**Hand-over after the customer visit: ground terminal block**

The customer builds switch cabinets and wants a ground terminal block that joins two protective-earth wires to each other and to the mounting rail. Volume is 2,000,000 a year. Factory cost should stay under 1 dollar.

**Must fit**
- Rail to IEC 60715, TH 35-7.5: 35 ± 0.3 mm wide, 1 mm flanges, 7.5 mm deep, 27 mm across the channel. Fitting the block must also make the earth connection.
- Row pitch of 5 mm, set by the neighbouring blocks.
- Wires of 0.08 to 2.5 mm²: solid up to 1.8 mm, stranded up to 2.3 mm across, 3.5 mm over insulation, stripped 8 to 9 mm.
- The fitter's only tool, a 3.5 × 0.5 mm flat screwdriver, for wiring and for taking the block off.
- The customer's plug-in jumper, entering from above. Its sprung blade needs a 5.2 × 0.9 mm socket in the earthed metal.
- A clip-in marker, readable from above.

**Limits**
- At most 60 mm long and 32 mm above the rail, because of wiring ducts and a cover.
- At most 12 g, as rails are shipped fully loaded.

**Loads and duty**
- 50 N pull on a 2.5 mm² wire, with the block staying on the rail.
- 300 A for 1 s. Type test to IEC 60947-7-2.
- −35 to +105 °C, with cabinet vibration. Nobody will come back to retighten anything.
- Each wire point is opened a few dozen times in its life.
- Plastics to UL 94 V-0.

**Design reasoning**

**Five millimetres for everything**

The pitch governs this block. An insulated wire of 3.5 mm needs an entry of about 3.8 mm, which leaves 0.6 mm of plastic on each side. A lid would cost another 0.6 mm over the whole face. Behind a 0.6 mm back wall and a 0.6 mm lid, 3.8 mm remains, or about 3.6 mm for a spring with play. I want 4.2 mm, because grip goes with width and the narrower spring would lose a seventh of it. A lid is also another moulding, two million times a year, against a target of 1 dollar. So the housing is an open tray. The next block's back wall closes it, and one separate end plate closes each row.

Both wires enter from above, one near each end. Stacking them in two tiers would shorten the block, but one tier takes nearly 17 mm above the current bar. A second would bring the height to about 45 mm, against 32 allowed. Side by side, each clamp with its tool opening takes about 15 mm of length. The middle takes the marker grooves and one jumper recess. A second recess would add 9 mm and pass the 60 mm limit, so there is one.

**Gripping the wire**

A screw clamp is the obvious alternative. It needs a screw and a cage for each wire where one spring would do, which is four million more pieces a year, and it relies on a tightening torque that nobody will check again. A spring follows the wire as it settles.

The spring must not carry the current. Its section is 4.2 × 0.38 = 1.6 mm², and 300 A would heat stainless steel of that size at some 6000 K/s, so it would melt well within the second. A tinned copper bar therefore carries the current, and the spring only presses the wire on to it. The bar is 0.91 mm thick with both ends turned up. Each upright narrows to a 2.7 mm tongue, which passes through a 2.9 mm window in the spring. The window's outer edge pulls the wire against the upright's outer face. The clamping force closes within metal, so creep of the plastic at 105 °C can't loosen it.

The spring is a loop of 301 stainless strip in the +C1900 temper. I estimate 21 N on a solid 2.5 mm² wire. At the bottom of the loop that gives 21 N × 7 mm / 0.101 mm³, about 1450 MPa. Where a slot leaves 2.9 mm of width, it is 21 N × 5.4 mm / 0.070 mm³, about 1600, against a proof stress near 1850. Strip of 0.45 mm would grip harder, but at the same opening the stress would rise by 18%, to about 1900 MPa held for years. I stay at 0.38 mm. Tapered slots spread the bending round the loop. The first full opening still passes the proof stress, so each spring is squeezed once at assembly and takes its set there. A post inside the loop ends every later opening at the same travel.

The screwdriver goes down a square opening inboard of the wire. The sloping wall leads it on to the spring's 30° shoulder, and it wedges between the chamber wall and the spring's back. The window then opens about 2.4 mm. When a wire is pulled, the clamping leg lifts against a 15° roof in the housing, which backs it.

**Gripping the rail**

The rail contact must be metal on metal at any width from 34.7 to 35.3 mm. A rigid hook and a plastic catch alone would leave the contact pressure to the plastic. I use a metal foot: its left arm lies on one flange, and its right arm ends in a hook with a 30° ramp. A leaf spring in the hook presses the other flange down on the ramp. The flange lifts the leaf by about 0.47 mm, and I expect 25 to 30 N.

A plate of the block's full outline could carry the clamps directly and save the bar. At 53 × 28 × 1.9 mm it would weigh 24 g in brass, twice the limit for the whole block. Folding bar and foot from one 0.91 mm blank would save a joint, but would halve the thickness of the arms that take the rail loads. So the foot is its own 1.9 mm plate, staked through the bar.

The foot is brass C260, because it costs less than copper, is stronger and still spreads well when staked. Its left arm has about 6.3 mm² over the flange. If that arm carried all 300 A, it would warm by about 45 K in 1 s.

A plastic catch on the housing holds the left side down. It reaches 1.3 mm under the flange, and its 10° face wedges the flange up against the foot. The screwdriver, in a pocket at the lower left, pulls the catch outward. It is clear after 1.3 mm, and a V-shaped post stops it about 0.4 mm later.

**Making and assembling**

At two million a year every piece earns its own tool. The housing is moulded in PA6 V-0, drawn through the open side, with one slide from the top for the entries, tool openings and jumper slot. That asks for 0.5° of draft and no undercuts along Z. The bar comes from a progressive die, which also coins the ridges on its uprights, and is tinned. The foot is blanked and tinned. The clamp springs and the rail spring are punched, cropped, bent and stress relieved. Both clamp springs are the same piece. Nothing is bought in finished.

The foot's tab goes up through the bar. The rail spring goes into the foot's slot, the tab is staked, and the lug is squeezed on to the spring. Each clamp spring is pre-set, held half open, slid down its tongue and let go. The metal unit is then pressed sideways into the housing, where a 3.1 mm peg grips the foot's 3 mm notch.

**Checking against the brief**

- **Pitch, length, height:** met, at 5, 53.8 and 28 mm, foot included, against 5, 60 and 32.
- **Mass:** met, at 9 g against 12.
- **Wires:** the entry takes 3.5 mm insulation, and 8.85 mm lies between throat and pocket floor, so 8 to 9 mm of stripping fits; at 9 mm, 0.15 mm or more stays bare inside the entry. A 2.3 mm bundle has only 0.1 mm to spare in the window. To be tested at the tolerance limits, as is the grip on a 0.08 mm² wire.
- **Screwdriver:** to be tested. The tool opening narrows to 3.56 mm for a 3.5 mm blade, which leaves almost nothing for moulding tolerance, so it must be widened. For taking the block off, I estimate up to 4.3% strain in the thin strip that pulls the catch. Dry PA6 yields at about 4%, so the strip must be longer or thinner.
- **50 N pull:** not met at the least friction. On smooth uprights I estimate 56 N at likely friction, but only 41 N at the least, and a wire that slips out leaves its equipment unearthed. So each upright has ridges coined into the face on which the wire lies, between four grooves 0.1 mm deep, and level with it so that a 2.3 mm bundle still passes. They have to add 9 N, or 22%, and I can't calculate what they give. Before release they must be proven by pull tests on smooth solid wire and checked for cut strands on the finest. If they fall short, the spring must press harder, which takes thicker strip and a longer loop.
- **Staying on the rail:** to be tested. Pulling the left wire with 50 N puts 50 × 42.5 / 34.4, about 60 N, on the catch. I estimate that it holds 85 N, with local yielding at its throat. On a 34.7 mm rail, with the block pushed fully along, only about 0.5 mm of the catch is left under the flange. Its hold there and at 105 °C has yet to be worked out; if it is below the load, the catch needs more reach and a thicker throat.
- **Earth connection on fitting:** to be tested. The layout puts metal on both flanges over the rail's tolerance, but the leaf's force on the narrowest rail is only an estimate.
- **300 A for 1 s, and the type test:** to be tested. Beside the tab and jumper socket the bar has two webs with only 1.4 mm² together, less than the wire. They are 4 and 5.2 mm long, and the staked tab bridges them. Even carrying 300 A alone, I estimate that they would warm by less than 100 K in 1 s, as the full bar at each end draws off their heat.
- **−35 to +105 °C, vibration, no retightening:** to be tested. Relaxation of the clamp spring at 105 °C is the main doubt, since it sits at nearly 90% of its proof stress; the loss is to be calculated from the steel's relaxation data.
- **A few dozen openings:** to be tested. The pre-setting is what should keep the preload.
- **V-0:** the grade is V-0; its rating at the 0.6 mm wall is to be confirmed.
- **Jumper and marker:** the bar has the 5.2 × 0.9 mm socket, and the top has two grooves for the marker. The fit of both is to be tested with the customer's pieces.
- **Cost:** not costed; the sum against 1 dollar is due before release. No screws, no lid, a brass foot and one clamp spring used twice all serve it.

design.py (build123d, millimetres) builds the pieces and their assembly, and ends with product, the parts list, where each made piece names the folder of its shop programs. Its other words: joins: how the copies of a body hold; flexible: thin and springy; stops: copies that meet at the end of a range; order: each copy with the way it comes from, and how far; show: about six seconds of the product at work; stands: false if it is held, hung or bolted down; mounted: what a wall, door or bench holds; set: formed after fitting; limbs: a latch, tab or flap that bends as part of its piece; yearly: how many are made in a year; spec: the ratings, loads, sizes and flows of such a product.

FILE: design.py
"""Earth terminal block for 35 mm rail, with two spring clamps for wires of 0.08 to 2.5 mm2.

The pieces lie on the housing's back: X along the block, Y up from the top of the rail, Z toward the open side.
A corner of an outline is (x, y) or (x, y, radius). A strip's run is a list of (flat, bend angle, inner radius).
"""
from math import radians, tan

from build123d import *


# Top-hat rail TH 35 x 7.5 only, IEC 60715, 35 +/- 0.3 wide: its flanges lie between the foot's latch and the ramp in its hook
RAIL_W, FLANGE_T, RAIL_LEFT = 35, 1, -12
RAIL_RIGHT = RAIL_LEFT + RAIL_W

# Housing
PITCH, HEIGHT, HALF = 5, 28, 26.5
WALL, ROOT, DRAFT = 0.8, 0.2, 0.5
PLAY, ROOM = 0.1, 0.25  # beside the strip's own thickness, and beside cut or bent edges
BACK = 0.6  # back wall
BASE_Y, BASE_T, EAVES_Y, TOP_X = 7, 1, 20.5, 23
ENTRY_X, ENTRY_D, DISH_D, DISH_DEPTH = 19.6, 3.8, 6, 0.8
FUNNEL_D = 3.7
THROAT_X, THROAT_Y, THROAT_D = 19.85, 21, 2.8  # in line with the spring's window; a full-size wire's insulation stops here, 8.8 above the floor
TOOL_X, TOOL_L, TOOL_W = 11.6, 3.6, 3.7  # for a blade of 3.5 x 0.5 and its shank of 3.5
NOSE_X, NOSE_Y = TOOL_X + TOOL_L, 19.9
GUIDE_X = 14.4  # the opening's outer wall slopes in to here, and leads the blade on to the spring's shoulder
SHELF_Z = 1.3  # the back of the wire pocket
SLIT_X, VOID_X, VOID_STEP_Y, POCKET_X = 23.5, 24.2, 15.7, 22.9
MARKER_X, MARKER_HALF, MARKER_Y, LIP_Y = -5.6, 5.2, 25.3, 26.8
RECESS_LEFT, RECESS_RIGHT, RECESS_Y, FLOOR_Y, WEB_Y = 1.5, 9.8, 18.3, 16.3, 24
RECESS_X, RECESS_HALF = (RECESS_LEFT + RECESS_RIGHT) / 2, (RECESS_RIGHT - RECESS_LEFT) / 2
BAY_LEFT, BAY_RIGHT, BAY_Y, STUB_X, STUB_Y = -10.6, -0.3, 24.4, 0.5, 12.4
LEDGE_Y, LEDGE_X, LEDGE_END, HOLDER_X = 9.5, 19.4, -8, 13.4
PIN_X, PIN_Y, PIN_SLOT = 23.1, 21.6, (2.2, 1.7)
PIN_HOLE_AT, PIN_HOLE_D = (11.4, 13.1), 1.5
HOLE_DEPTH = 3.5
EJECTORS, EJECTOR_DEPTH = [(-22, 24.7, 2), (22, 24.7, 2), (-11.8, 24.9, 1.2)], 0.1
POST_X, POST_Y, POST_D = 16.05, 13.3, 2
PEG_X, PEG_Y, PEG_D = 5.4, 2.2, 3
PEG_GRIP, PEG_LEAD = 0.1, 0.3  # the hollow peg is pressed into the foot's notch; in the row, the next block shuts the metal in
CORINGS, CORING_D = [*((s * x, 24.4) for x in (16.3, PIN_X) for s in (-1, 1)), (PEG_X, PEG_Y)], 1.6  # from the back, against sinks
LEG_X, LEG_T, FRAME_Y, STRIP_T, HEEL_X, HEEL_Y = -23.2, 0.7, -3.9, 0.6, 24.7, 5
RIM_Y, RIM_T, PAD_Z = 0.25, 0.9, 3.8  # behind the foot: the rim clears the widest rail, and lands on it under a blade's push
CATCH_REACH, CATCH_ANGLE, CATCH_GRIP = 1.3, 10, 0.05  # its sloping face wedges the flange up against the foot's arm
ARM_X, ARM_T, SLIT_END = -12.1, 1.1, -12.3  # the catch's arm at its root, and where the strip joins the catch

# Current bar
BAR_T, BAR_R, BAR_Y = 0.91, 0.73, 10.4
BAR_TOP = BAR_Y + BAR_T
BAR_WIDE_X, UPRIGHT_X = 15.5, 17.7  # the end of the full width, and the upright's inner face
CONTACT_X = UPRIGHT_X + BAR_T  # the face on which the wire lies
UPRIGHT_Z = PITCH - BAR_R - BAR_T  # where the flag's bend begins
SHOULDER_Y, KNEE_Y = 18.2, 19.6
TONGUE_W = 2.7  # the flag is sheared from the tongue, which keeps its full width behind the wire
# Grooves coined across the wire leave ridges level with the contact face. They end below the empty clamp's edge, and short of the flag's bend
GROOVES_Y, GROOVE_DEPTH = [SHOULDER_Y + y for y in (-0.45, -0.15, 0.15, 0.45)], 0.1
GROOVE_FROM, GROOVE_TO = 1.8, 3.25  # along Z
JUMPER_L, JUMPER_T = 5.2, 0.9  # the socket behind the foot's tab, for a jumper's sprung blade
BAR_RUN = [(UPRIGHT_X - BAR_R, 90, BAR_R), (KNEE_Y - BAR_TOP - BAR_R, 45, BAR_R), (1.1, 0, 0)]
FLAG_X, FLAG_Y, FLAG_DROP, FLAG_CORNER = 21.9, 12.4, 1, 1

# Clamp spring: bowed resting leg, large bend, dished back, tight bend, a shoulder of 30 degrees that sheds the blade, and the clamping leg.
# It is pre-set at assembly, and then presses a solid wire of 2.5 mm2 with about 21 N.
# A pull on the wire lifts the clamping leg against the slit's sloping roof, which takes the pull and wedges the window's edge tighter
SPRING_STOCK = "1.4310 +C1900, EN 10151"  # also for the rail spring
SPRING_T, SPRING_W, SPRING_R = 0.38, 4.2, 1.55
SPRING_Y, SPRING_Z = 18.7, (BACK + PITCH) / 2  # top of the resting leg, low enough to pass the tongue's knee, and middle of the width
BOW = 18  # the resting leg stands on its tip and its heel, and flattens as the clamp opens
SPRING_HEADING = -90 - BOW / 2
SPRING_START = Vector(0, -SPRING_T / 2).rotate(Axis.Z, SPRING_HEADING)
SPRING_RUN = [(0.8, BOW, 12), (0.55, -188, SPRING_R), (0.4, 34, SPRING_R), (1.6, -96, SPRING_R), (1, -42, 4.8), (2.8, 0, 0)]
WINDOW_L, WINDOW_W = 4.1, 2.9  # its outer edge stands tilted to the wire, and bites
# Tapered slots spread the bending over the whole loop; the blade rides above them. A web at each end of the large bend ties the strip's
# two sides while it is wrapped. A slot is a list of (place along the strip, width, corner radius)
LEG_SLOT, BACK_SLOT = [(0.7, 2.9, 0.4), (2.3, 2.9, 2), (4.6, 1.6, 0.4)], [(11.4, 1.7, 0.4), (13.1, 2.5, 0.4)]
BEND_SLOTS = [[(5.2, 1.1, 0.3), (6.1, 0.6, 0.3)], [(9.1, 0.6, 0.3), (10.8, 1.5, 0.4)]]
PRELOAD = (0, -3)  # degrees that the bow and the large bend are formed further than they sit: the loop is made open
OPENING = 17.5  # degrees that the back swings to the post: 2.4 at the window

# Earthing foot
FOOT_T, FOOT_Z = 1.9, 2.3
FOOT_TOP = FOOT_Z + FOOT_T
LATCH_X, TIP_Y, LEAD_Y = -14.9, -6.5, -2.1  # the latch's lead-in draws the rail up the hook's ramp, and its face holds it there
NECK_W, HEAD_W, HEAD_H, EAR_W, EAR_H = 5, 3, 0.9, 5.6, 0.6
TAB_W = 4
RAMP_ANGLE, RAMP_L, HOOK_ROOM = 30, 1.1, 0.5  # the ramp reaches so far under the flange, and so far past it
SLOT, SLOT_W, SLOT_L = Location((10.4, 3.8), -10), 1.55, 13.7
LUG_FROM, LUG_COIN = 0.8, 0.3
FULCRUM, HOLLOW = 3, (5, 0.3)  # along the slot: the rail spring bends over the fulcrum, into a hollow of the arm

# Rail spring: the flange lifts it by 0.5, and it presses the flange on the ramp with 25 to 30 N (10 more or less over the rail's tolerance)
LEAF_T, LEAF_W, LEAF_GAP = 0.7, 3.2, 0.2
LEAF_Z = PITCH - ROOM - LEAF_W / 2
LEAF_RUN = [(4.1, -15, 2.8), (5.4, 39, 2.8), (0.8, 0, 0)]
PIP_AT, PIP_D = 1.8, 1  # along the slot: the lug's metal is driven into a hole in the spring's root
LEAF_LIFT, LEAF_TRAVEL = 3.3, 5  # degrees on the rail, and until the housing's rim lands on the flange


def mirrored(corners):
    """The corners on the other side of the Y axis, in the order that carries the outline on."""
    return [(-x, *rest) for x, *rest in reversed(corners)]


def both_sides(corners, middle):
    """A right half and its mirror image, about x = middle."""
    return [(x + middle, *rest) for x, *rest in mirrored(corners) + corners]


# Outlines of the housing; what stands on both sides is given for the right one
MARKER_GROOVE = [(0.25, 27.5, 0.3), (0.9, 26.6, 0.4), (0.65, MARKER_Y, ROOT), (3.25, MARKER_Y, ROOT), (2.9, LIP_Y, 0.2), (3.7, LIP_Y, 0.2),
                 (4, 26.2, 0.4), (MARKER_HALF, 26.2, 0.6), (MARKER_HALF, HEIGHT, 0.3)]
RECESS = [(RECESS_HALF, RECESS_Y, ROOT), (RECESS_HALF, LIP_Y, 0.2), (4.6, LIP_Y, 0.2), (5.1, 26.4, 0.2), (5.1, HEIGHT, 0.3)]
SHOULDER = [(TOP_X, HEIGHT, 0.5), (HALF, EAVES_Y, 1)]
OUTSIDE = [(-9.4, BASE_Y, 0.5), (-HALF, BASE_Y, 1), *mirrored(SHOULDER), *both_sides(MARKER_GROOVE, MARKER_X), *both_sides(RECESS, RECESS_X),
           *SHOULDER, (HALF, BASE_Y + BASE_T, 1), (HEEL_X + 1, HEEL_Y + 0.6)]
SIDE_VOID = [(HALF - WALL, EAVES_Y, 0.7), (VOID_X, EAVES_Y, 0.7), (VOID_X, VOID_STEP_Y, 0.3), (POCKET_X, VOID_STEP_Y, ROOT), (POCKET_X, BAR_TOP + PLAY)]
BAYS = [(RECESS_RIGHT, BAR_TOP + PLAY), (RECESS_RIGHT, FLOOR_Y, ROOT), (RECESS_LEFT, FLOOR_Y, ROOT), (RECESS_LEFT, STUB_Y), (STUB_X, STUB_Y),
        (STUB_X, FLOOR_Y, ROOT), (BAY_RIGHT, FLOOR_Y), (BAY_RIGHT, BAY_Y, ROOT), (BAY_LEFT, BAY_Y, ROOT), (BAY_LEFT, BAR_TOP + PLAY)]
LEDGE = [(-BAR_WIDE_X, BAR_TOP + PLAY), (-BAR_WIDE_X, BAR_Y - PLAY), (LEDGE_END, BAR_Y - PLAY), (LEDGE_END, LEDGE_Y), (-LEDGE_X, LEDGE_Y),
         (-LEDGE_X, BAR_TOP + PLAY)]
SLOPE_TOP = (-9.1, BASE_Y + BASE_T)
RIBS = [*OUTSIDE, (HEEL_X + 1, HEEL_Y, 0.4), (HEEL_X, HEEL_Y, 0.4), (HEEL_X, 6.4), (HALF - WALL, 8.4, 1), *SIDE_VOID,
        (20.3, BAR_TOP + PLAY), (20.3, LEDGE_Y), (LEDGE_X, LEDGE_Y), (LEDGE_X, BAR_TOP + PLAY), *BAYS, *LEDGE, *mirrored(SIDE_VOID),
        (WALL - HALF, BASE_Y + BASE_T, 0.6), (*SLOPE_TOP, 1), (-5.7, 5.2, 0.4), (-7.2, 4.7, 0.6)]
BACK_WALL = [*OUTSIDE, (HEEL_X + 1, RIM_Y), (-1.8, RIM_Y)]
BAR_PAD = [(RECESS_RIGHT, LEDGE_Y), (HOLDER_X, LEDGE_Y), (HOLDER_X, BAR_Y - PLAY), (RECESS_RIGHT, BAR_Y - PLAY)]
CHAMBER = [(HOLDER_X, BAR_Y - PLAY), (HOLDER_X, 12.7, 1), (TOOL_X, FLOOR_Y, 3), (TOOL_X, EAVES_Y, 0.3), (NOSE_X, 23.5), (NOSE_X, NOSE_Y, 0.2),
           (NOSE_X + 0.7, NOSE_Y, 0.2), (16.5, 22.3), (18.6, 20.8), (19, 19.6), (SLIT_X, 18.4, ROOT), (SLIT_X, 16.4, ROOT), (FLAG_X + ROOM, 16.7),
           (FLAG_X + ROOM, FLAG_Y - ROOM, 0.8), (CONTACT_X + ROOM, FLAG_Y - ROOM), (CONTACT_X + ROOM, BAR_Y - PLAY)]
GUIDE = [(GUIDE_X + 0.05, NOSE_Y + PLAY, 0.2), (NOSE_X + 0.3, NOSE_Y + PLAY), (NOSE_X + 0.3, 24), (GUIDE_X + 0.5, 24)]
SHELF = [(CONTACT_X + ROOM, FLAG_Y - WALL), (FLAG_X + 2 * ROOM, FLAG_Y - WALL), (FLAG_X + 2 * ROOM, 16.5), (FLAG_X, SHOULDER_Y - FLAG_DROP),
         (CONTACT_X + BAR_R, SHOULDER_Y), (CONTACT_X + PLAY, SHOULDER_Y)]  # level with the flag, it guides the clamping leg, and backs the upright
POST = [(15.3, POST_Y), (15.3, 15.7, 2), (14.3, 17.9, 0.9), (16.4, 18.5, 1.1), (16.8, 16.6, 1.5), (16.7, POST_Y)]  # a kinked bar with a round head
JUMPER_SLOT = [(2.9, 1.3), (2.9, 2.6), (1.8, 2.6), (1.8, 4.2)]  # as (x, z)
RIM = [SLOPE_TOP, OUTSIDE[0][:2], BACK_WALL[-1], (26.2, RIM_Y, 0.3), (26.2, 3.2, 0.3), (HEEL_X + 1, 3.2), OUTSIDE[-1], (HEEL_X, HEEL_Y + 0.6),
             (HEEL_X, RIM_Y + RIM_T), (-1.1, RIM_Y + RIM_T)]

# Strut and heel land on the foot's arms, and the saddle under the bar, before a blade's push or a wire's pull bends the bar at its tab
STRUT = [(-9.6, LEDGE_Y + 0.3), (LEDGE_END, LEDGE_Y + 0.3), (-5.9, 5.2), (-5.9, 3.85), (-7.4, 3.8), (-7.4, 5.4), (-9.6, 7.5)]
HEEL = [(HEEL_X - 0.6, HEEL_Y + 1), (HEEL_X + 0.9, HEEL_Y + 1), (HEEL_X + 0.9, 3.95), (HEEL_X - 0.6, 4.35)]
SADDLE = [(2.2, 1), (JUMPER_L / 2 + 1, 4.5), (JUMPER_L / 2 + 1, BAR_Y - PLAY), (JUMPER_L / 2 + 0.2, BAR_Y - PLAY), (JUMPER_L / 2 + 0.2, 4.8), (1.6, PEG_Y + 1)]

# The catch holds the block down, and hangs in line with the flange's pull. A blade in the pry pocket draws it clear with about 11 N,
# 0.4 before it meets the V post; the foot's latch has no barb, and slides off the rail's edge
STRIP_TOP, LEG_OUT, CATCH_X = FRAME_Y + STRIP_T, LEG_X - LEG_T, RAIL_LEFT - 0.15
RELEASE_FRAME = [(LEG_X + 1, BASE_Y), (LEG_X, BASE_Y, 0.6), (LEG_X, STRIP_TOP, 0.6), (LATCH_X - ROOM, STRIP_TOP),
                 (LATCH_X - ROOM, FRAME_Y, 0.4), (-26.3, FRAME_Y, 1.2), (-26.4, -0.3, 0.3), (-25.7, -0.2, 0.3), (-24.9, -1.5, 0.3),
                 (-25.4, -3, 0.5), (LEG_OUT, -3, 0.5), (LEG_OUT, BASE_Y, 0.6), (LEG_OUT - 1, BASE_Y), (LEG_X, BASE_Y + BASE_T / 2)]
CATCH_STOP = [(-17.5, BASE_Y), (-16, 1.1, 0.4), (-15.1, 1.1, 0.4), (-14.3, BASE_Y)]
STOP_HOLLOW = [(-16.8, BASE_Y, 0.2), (-15.5, 2.2, 0.15), (-15, BASE_Y, 0.2)]
ARM_ROOT = [(ARM_X + ARM_T, BASE_Y, 0.6), (ARM_X + ARM_T + 1, BASE_Y), (ARM_X, BASE_Y + BASE_T / 2), (ARM_X - 1, BASE_Y), (ARM_X, BASE_Y, 0.6)]
CATCH_FACE = [(RAIL_LEFT + x, CATCH_GRIP - FLANGE_T - x * tan(radians(CATCH_ANGLE)), r) for x, r in ((CATCH_REACH, 0.15), (CATCH_X - RAIL_LEFT, 0.3))]
CATCH = [*ARM_ROOT, (-12.7, 2, 2), (-15.3, -0.8, 1.2), (-14.8, -2.4, 0.5), (SLIT_END, -2.4, 0.4), (SLIT_END, STRIP_TOP, 0.4), (LATCH_X - 1, STRIP_TOP),
         (LATCH_X - 1, FRAME_Y), (-12.9, FRAME_Y, 0.4), (-14.1, -6, 0.25), (-13.7, TIP_Y, 0.25), (-10.9, -4.2, 4), *CATCH_FACE, (CATCH_X, 0.2, 2), (-11.6, 1.4, 3)]
ARM_SHOULDER = (-13.5, 3.9)  # above this corner the arm is deeper, and passes over the foot

# As staked: the foot's tab (right half) and its lug (along and across the slot)
STAKED_TAB = [(HEAD_W / 2, BAR_TOP + HEAD_H, 0.3), (HEAD_W / 2 + 0.2, BAR_TOP + 0.2), (HEAD_W / 2 + 0.6, BAR_TOP + EAR_H, 0.3),
              (EAR_W / 2, BAR_TOP + EAR_H, 0.4), (EAR_W / 2, BAR_TOP), (TAB_W / 2, BAR_TOP), (TAB_W / 2, BAR_Y)]
STAKED_LUG = [(1, -LEAF_T, 0.3), (4.6, -LEAF_T, 1.4), (5.4, -4.9, 1.3), (2.8, -5.1, 2), (1.4, -4.1, 0.5)]


def foot_outline(tab, lug):
    """Clockwise from the tab: right arm, hook, slot, lug, notch, latch and left arm."""
    ramp = tan(radians(RAMP_ANGLE))
    jaw = [(20.7, -3, 0.3), *((RAIL_RIGHT + x, -FLANGE_T + x * ramp, r) for x, r in ((-RAMP_L, 1.5), (HOOK_ROOM, 0.2)))]
    latch = [(RAIL_LEFT - 0.3, 0, 0.2), (RAIL_LEFT, -FLANGE_T / 2, 0.2), (RAIL_LEFT, LEAD_Y, 4), (LATCH_X + 0.9, TIP_Y, 0.4), (LATCH_X, TIP_Y, 0.4)]
    slot = [(*tuple((SLOT * Pos(u, v)).position)[:2], r)
            for u, v, r in [(SLOT_L, 0, 0.3), (*HOLLOW, 0), (FULCRUM, 0, 0), (0, 0, 0.2), (0, -SLOT_W, 0.2), *lug]]
    notch = both_sides([(PEG_D / 2 - 0.15, PEG_Y - 0.5), (PEG_D / 2 + 0.5, 0, 0.7)], PEG_X)[::-1]
    return [*both_sides([*tab, (NECK_W / 2, BAR_Y)], PEG_X), (PEG_X + NECK_W / 2, 8.6, 0.6), (27.7, 3.2, 2),
            (25.9, -4.5, 1.5), (21, -3.6, 0.4), *jaw, *slot, *notch, *latch, (LATCH_X, 3.2, 2.8), (-2.3, 3.9, 1), (PEG_X - NECK_W / 2, 9, 0.6)]


def slot_corners(slot, start=0):
    """A slot of the clamp spring, laid along the X axis and measured from start."""
    side = [(place - start, width / 2, radius) for place, width, radius in slot]
    return side + [(x, -y, radius) for x, y, radius in reversed(side)]


def outline(corners):
    with BuildSketch() as sketch:
        with BuildLine():
            FilletPolyline(*(c[:2] for c in corners), radius=[c[2] if len(c) == 3 else 0 for c in corners], close=True)
        make_face()
    face = sketch.face()
    return face if face.normal_at().Z > 0 else -face


def centre_line(start, heading, run, thickness):
    at, way = Vector(start), Vector(1, 0).rotate(Axis.Z, heading)
    with BuildLine() as line:
        for flat, angle, radius in run:
            edge = Line(at, at + way * flat)
            if angle:
                edge = JernArc(edge @ 1, way, radius + thickness / 2, angle)
            at, way = edge @ 1, edge % 1
    return line.wire()


def strip(start, heading, run, thickness):
    """The section of a bent strip."""
    with BuildSketch() as section:
        trace(centre_line(start, heading, run, thickness), thickness)
    return section.sketch


def drafted(plan, way):
    """A prism from each face of the plan, which narrows by the draft along the way."""
    prisms = []
    for face in plan.faces():
        root = Plane(face.center(), z_dir=way)
        with BuildPart() as prism:
            extrude(face, Vector(way).length, dir=root.z_dir)
            draft(prism.faces().filter_by(lambda f: abs(f.normal_at().dot(root.z_dir)) < 0.5), root, DRAFT)
        prisms.append(prism.part)
    return prisms


def top_openings():
    """Wire entries, tool openings and jumper slot."""
    with BuildPart() as openings:
        with BuildSketch(Plane.XY.offset(PITCH / 2)):
            with Locations((ENTRY_X, 0)):
                Polygon((0, SPRING_Y), (FUNNEL_D / 2, SPRING_Y), (ENTRY_D / 2, HEIGHT - DISH_DEPTH), (DISH_D / 2, HEIGHT), (0, HEIGHT), align=None)
        revolve(axis=Axis((ENTRY_X, 0, PITCH / 2), (0, 1, 0)))
        with BuildSketch(Plane.XY.offset(SPRING_Z)):  # the funnel
            with Locations((THROAT_X, 0)):
                Polygon((0, NOSE_Y - 1), (THROAT_D / 2, NOSE_Y - 1), (THROAT_D / 2, THROAT_Y), (PITCH, HEIGHT + 1), (0, HEIGHT + 1), align=None)
        revolve(axis=Axis((THROAT_X, 0, SPRING_Z), (0, 1, 0)), mode=Mode.INTERSECT)
        for y, end, inset in ((HEIGHT, NOSE_X, 0), (NOSE_Y, GUIDE_X, (HEIGHT - NOSE_Y) * tan(radians(DRAFT)))):
            with BuildSketch(Plane.XZ.offset(-y)):
                with Locations((TOOL_X + inset, BACK + inset)):
                    Rectangle(end - TOOL_X - inset, TOOL_W - 2 * inset, align=Align.MIN)
        loft()
        mirror(about=Plane.YZ)
        with BuildSketch(Plane.XZ.offset(-RECESS_Y)):
            add(outline(both_sides(JUMPER_SLOT, RECESS_X)))
        extrude(amount=RECESS_Y - FLOOR_Y)
    return openings.part


def corings():
    with BuildSketch() as pins:
        with Locations(CORINGS):
            Circle(CORING_D / 2)
    return drafted(pins.sketch, (0, 0, HOLE_DEPTH))

def make_housing():
    open_side = Plane.XY.offset(PITCH)
    with BuildSketch() as ribs:
        add([outline(c) for c in (RIBS, RELEASE_FRAME, CATCH_STOP, BAR_PAD)])
        add([outline(CHAMBER), outline(mirrored(CHAMBER))], mode=Mode.SUBTRACT)
    with BuildSketch() as posts:  # they end the clamp springs' travel
        add(outline(POST))
        with Locations((POST_X, POST_Y)):
            Circle(POST_D / 2)
        mirror(about=Plane.YZ)
    with BuildSketch(open_side) as holes:  # for the end plate's pins, and the hollow of the V post
        with Locations((-PIN_X, PIN_Y), (PIN_X, PIN_Y)):
            SlotOverall(*PIN_SLOT)
        with Locations(PIN_HOLE_AT):
            Circle(PIN_HOLE_D / 2)
        add(outline(STOP_HOLLOW))
    with BuildSketch() as arm:
        add(outline(CATCH))
        with Locations(ARM_SHOULDER):
            Rectangle(PITCH, PITCH, align=Align.MIN, mode=Mode.INTERSECT)
    with BuildPart() as housing:
        add(drafted(ribs.sketch, (0, 0, PITCH)))
        add(drafted(outline(BACK_WALL), (0, 0, BACK)))
        with BuildSketch():  # the back of the jumper recess
            with Locations((RECESS_X, WEB_Y)):
                Rectangle(2 * RECESS_HALF + WALL, WEB_Y - FLOOR_Y, align=(Align.CENTER, Align.MAX))
        extrude(amount=BACK)
        add(drafted(posts.sketch, (0, 0, SPRING_Z + SPRING_W / 2)))
        for corners, depth in ((RIM, LEAF_Z - LEAF_W / 2 - ROOM), (CATCH, FOOT_Z - ROOM), (both_sides(SADDLE, PEG_X), FOOT_Z), (STRUT, PAD_Z), (HEEL, PAD_Z)):
            add(drafted(outline(corners), (0, 0, depth)))
        for corners, depth in ((GUIDE, BACK + TOOL_W), (SHELF, SHELF_Z)):
            add(drafted(outline(corners), (0, 0, depth)) + drafted(outline(mirrored(corners)), (0, 0, depth)))
        add(drafted(arm.sketch, (0, 0, PAD_Z)))
        with Locations((PEG_X, PEG_Y)):
            Cylinder((PEG_D + PEG_GRIP) / 2, FOOT_TOP, align=(Align.CENTER, Align.CENTER, Align.MIN))
        chamfer(housing.edges(Select.LAST).sort_by(Axis.Z)[-1], PEG_LEAD)
        add(top_openings(), mode=Mode.SUBTRACT)
        add(drafted(holes.sketch, (0, 0, -HOLE_DEPTH)) + corings(), mode=Mode.SUBTRACT)
        with BuildSketch(open_side):
            for x, y, d in EJECTORS:
                with Locations((x, y)):
                    Circle(d / 2)
        extrude(amount=-EJECTOR_DEPTH, mode=Mode.SUBTRACT)
    return housing.part


def make_current_bar():
    with BuildPart() as bar:
        with BuildSketch(Plane.XY.offset(BACK)):
            add(strip((0, BAR_Y + BAR_T / 2), 0, BAR_RUN, BAR_T))
        extrude(amount=PITCH - BACK)
        # The upright's edges and the tongue, as (y, z)
        with BuildSketch(Plane.YZ.offset(BAR_WIDE_X)):
            Polygon((0, UPRIGHT_Z), (SHOULDER_Y, UPRIGHT_Z), (SHOULDER_Y, SPRING_Z + TONGUE_W / 2),
                    (HEIGHT, SPRING_Z + TONGUE_W / 2), (HEIGHT, PITCH), (0, PITCH), align=None)
            with Locations((SHOULDER_Y, 0)):
                Rectangle(HEIGHT, SPRING_Z - TONGUE_W / 2, align=Align.MIN)
        extrude(amount=HALF, mode=Mode.SUBTRACT)
        # The flag shuts the wire pocket on the open side, and its top edge guides the clamping leg
        with BuildPart():
            with BuildSketch(Plane.XZ.offset(-SHOULDER_Y)):
                add(strip((UPRIGHT_X + BAR_T / 2, BACK), 90, [(UPRIGHT_Z - BACK, -90, BAR_R), (FLAG_X - CONTACT_X - BAR_R, 0, 0)], BAR_T))
            extrude(amount=SHOULDER_Y - FLAG_Y)
            with BuildSketch():
                add(outline([(UPRIGHT_X, FLAG_Y), (FLAG_X, FLAG_Y, FLAG_CORNER), (FLAG_X, SHOULDER_Y - FLAG_DROP),
                             (CONTACT_X + BAR_R, SHOULDER_Y), (UPRIGHT_X, SHOULDER_Y)]))
            extrude(amount=PITCH, mode=Mode.INTERSECT)
        with BuildSketch(Plane.XY.offset(GROOVE_FROM)):  # the grooves between the ridges
            with Locations([(CONTACT_X, y) for y in GROOVES_Y]):
                Polygon((GROOVE_DEPTH, 0), (0, GROOVE_DEPTH), (-GROOVE_DEPTH, 0), (0, -GROOVE_DEPTH), align=None)
        extrude(amount=GROOVE_TO - GROOVE_FROM, mode=Mode.SUBTRACT)
        mirror(about=Plane.YZ)
        with BuildSketch(Plane.XZ.offset(-BAR_TOP)):
            with Locations((PEG_X, FOOT_Z + FOOT_T / 2)):
                Rectangle(TAB_W, FOOT_T + PLAY)
            with Locations((PEG_X, FOOT_Z - JUMPER_T / 2)):
                Rectangle(JUMPER_L, JUMPER_T)
        extrude(amount=BAR_T, mode=Mode.SUBTRACT)
    return bar.part


def make_clamp_spring():
    """Its origin is the top of the resting leg, on the face that lies against the bar."""
    line = centre_line(SPRING_START, SPRING_HEADING, SPRING_RUN, SPRING_T)
    with BuildPart() as spring:
        with BuildSketch():
            add(strip(SPRING_START, SPRING_HEADING, SPRING_RUN, SPRING_T))
        extrude(amount=SPRING_W / 2, both=True)
        with BuildSketch(Plane.XZ):  # the window's outer edge pulls the wire against the bar
            with Locations((BAR_T, 0)):
                Rectangle(WINDOW_L, WINDOW_W, align=(Align.MAX, Align.CENTER))
        extrude(amount=-2, mode=Mode.SUBTRACT)
        for slot in (LEG_SLOT, *BEND_SLOTS, BACK_SLOT):
            middle = (slot[0][0] + slot[-1][0]) / 2
            at, way = line @ (middle / line.length), line % (middle / line.length)
            with BuildSketch(Plane(at, x_dir=way, z_dir=way.rotate(Axis.Z, 90))):
                add(outline(slot_corners(slot, middle)))
            extrude(amount=2 * SPRING_T, both=True, mode=Mode.SUBTRACT)
    return spring.part


def foot_plate(tab, lug):
    with BuildPart() as plate:
        with BuildSketch():
            add(outline(foot_outline(tab, lug)))
            with Locations((PEG_X, PEG_Y)):
                Circle(PEG_D / 2, mode=Mode.SUBTRACT)
        extrude(amount=FOOT_T)
    return plate.part


def make_earthing_foot():
    """As staked: the tab is spread over the bar, and the lug is squeezed flat until it grips the rail spring."""
    with BuildPart() as foot:
        add(foot_plate(STAKED_TAB, STAKED_LUG))
        with BuildSketch(Plane.XY, Plane.XY.offset(FOOT_T - LUG_COIN)):
            with Locations(SLOT * Pos(LUG_FROM, -LEAF_T)):
                Rectangle(SLOT_L / 2, SLOT_L / 2, align=(Align.MIN, Align.MAX))
        extrude(amount=LUG_COIN, mode=Mode.SUBTRACT)
        with BuildSketch(SLOT * Pos(PIP_AT, 0, LEAF_Z - FOOT_Z) * Plane.XZ.location):
            Circle(PIP_D / 2)
        extrude(amount=LEAF_T + PLAY)
    return foot.part


def make_rail_spring():
    """Its origin is the root's end, on the face that lies against the foot's arm."""
    with BuildPart() as leaf:
        with BuildSketch():
            add(strip((0, -LEAF_T / 2), 0, LEAF_RUN, LEAF_T))
        extrude(amount=LEAF_W / 2, both=True)
        with BuildSketch(Plane.XZ):
            with Locations((PIP_AT - LEAF_GAP, 0)):
                Circle(PIP_D / 2)
        extrude(amount=LEAF_T, mode=Mode.SUBTRACT)
    return leaf.part


UPRIGHT = Pos(0, PITCH, -TIP_Y) * Rot(90, 0, 0)
LEAF_PLACE = UPRIGHT * SLOT * Pos(LEAF_GAP, 0, LEAF_Z)

if __name__ == "__main__":
    clamp_spring = make_clamp_spring()
    assembly = Compound(children=[
        UPRIGHT * make_housing(),  # Housing-1
        UPRIGHT * make_current_bar(),  # Current bar-1
        UPRIGHT * Location((-UPRIGHT_X, SPRING_Y, SPRING_Z), (0, 180, 0)) * clamp_spring,  # Clamp spring-1
        UPRIGHT * Location((UPRIGHT_X, SPRING_Y, SPRING_Z)) * clamp_spring,  # Clamp spring-2
        UPRIGHT * Location((0, 0, FOOT_Z)) * make_earthing_foot(),  # Earthing foot-1
        LEAF_PLACE * make_rail_spring(),  # Rail spring-1
    ])


def placed(x, y):
    return list((UPRIGHT * Pos(x, y, SPRING_Z)).position)


CLAMPS = [("left", "Clamp spring-1", -1), ("right", "Clamp spring-2", 1)]
LOOP_X, LOOP_Y, LEAF_ROOT = -0.5, -6, FULCRUM - LEAF_GAP  # where the limbs leave the large bend, and the leaf its fulcrum
SWING_AT = (16.7, 10.8)

product = {
    "name": "Earth terminal block for 35 mm rail",
    "yearly": 2000000,
    "pieces": {
        "Housing": {"folder": "housing", "material": "PA6 V0", "finish": "#62b52f plastic"},
        "Current bar": {"folder": "current_bar", "material": "copper", "finish": "tin"},
        "Clamp spring": {"folder": "clamp_spring", "material": "stainless spring steel 301", "finish": "stainless steel", "flexible": True},
        "Earthing foot": {"folder": "earthing_foot", "material": "brass C260", "finish": "tin", "set": True},
        "Rail spring": {"folder": "rail_spring", "material": "stainless spring steel 301", "finish": "stainless steel"},
    },
    "joins": [["Earthing foot-1", "Current bar-1", "stake"], ["Housing-1", "Earthing foot-1", "press"],
              ["Earthing foot-1", "Rail spring-1", "crimp"],  # the lug is squeezed on to the root, and its pip fills the root's hole
              *([copy, "Current bar-1", "snap"] for _, copy, _ in CLAMPS)],  # each springs shut under its tongue's knee, and its preload keeps it there
    "limbs": [
        *({"name": f"{side} resting leg", "of": copy, "box": [[2 * LOOP_X, LOOP_Y, -PITCH], [PLAY, PLAY, PITCH]],
           "at": placed(s * (UPRIGHT_X + LOOP_X), SPRING_Y + LOOP_Y), "axis": [0, -s, 0], "range": [0, 1]} for side, copy, s in CLAMPS),
        *({"name": f"{side} clamp", "of": copy, "box": [[-6, LOOP_Y, -PITCH], [3, 2, PITCH]],
           "at": placed(s * SWING_AT[0], SWING_AT[1]), "axis": [0, s, 0], "range": [0, OPENING]} for side, copy, s in CLAMPS),
        {"name": "rail contact", "of": "Rail spring-1", "box": [[LEAF_ROOT, -4, -LEAF_W], [SLOT_L, 1, LEAF_W]],
         "at": list((LEAF_PLACE * Pos(LEAF_ROOT, -LEAF_T / 2)).position), "axis": [0, -1, 0], "range": [0, LEAF_TRAVEL]}],
    "stops": [{"joint": f"{side} clamp", "at": OPENING, "between": [f"{side} clamp", "Housing-1"]} for side, _, _ in CLAMPS],
    "order": [
        {"put": ["Housing-1"]},
        {"group": "metal unit", "steps": [
            {"put": ["Current bar-1"]},
            {"put": ["Earthing foot-1"], "from": [0, 0, -1], "travel": 10},
            {"put": ["Rail spring-1"], "from": [0, -1, 0], "travel": 6},
            # Each spring is squeezed once to its full opening, which pre-sets it. Held half open, it is slid down the bent tongue, and let go under the knee
            *({"put": [copy], "path": [[0, 0, KNEE_Y - SPRING_Y], [-0.2 * s, 0, 0.5], [-8 * s, 0, 8]]} for _, copy, s in CLAMPS)]},
        {"put": ["@metal unit"], "from": [0, -1, 0], "travel": 10}],
    "show": [{"move": {"rail contact": 1.5 * LEAF_LIFT}, "seconds": 0.6}, {"move": {"rail contact": LEAF_LIFT}, "seconds": 0.2},
             {"move": {"left clamp": OPENING}, "seconds": 1}, {"move": {"left clamp": 0.75 * OPENING}, "seconds": 0.6},
             {"move": {"right clamp": OPENING}, "seconds": 1}, {"move": {"right clamp": 0.75 * OPENING}, "seconds": 0.6},
             {"move": {"left clamp": OPENING, "right clamp": OPENING}, "seconds": 0.6},
             {"move": {"left clamp": 0, "right clamp": 0, "rail contact": 0}, "seconds": 1.4}],
    "stands": False,
    "mounted": ["Earthing foot-1", "Housing-1"],
    "spec": {"size": [54, PITCH, 35], "grams": 9, "celsius": [-35, 105],
             "loads": [{"on": "Current bar-1", "newtons": 50, "way": [0, 0, 1], "at": placed(s * CONTACT_X, SHOULDER_Y)} for _, _, s in CLAMPS]},
}
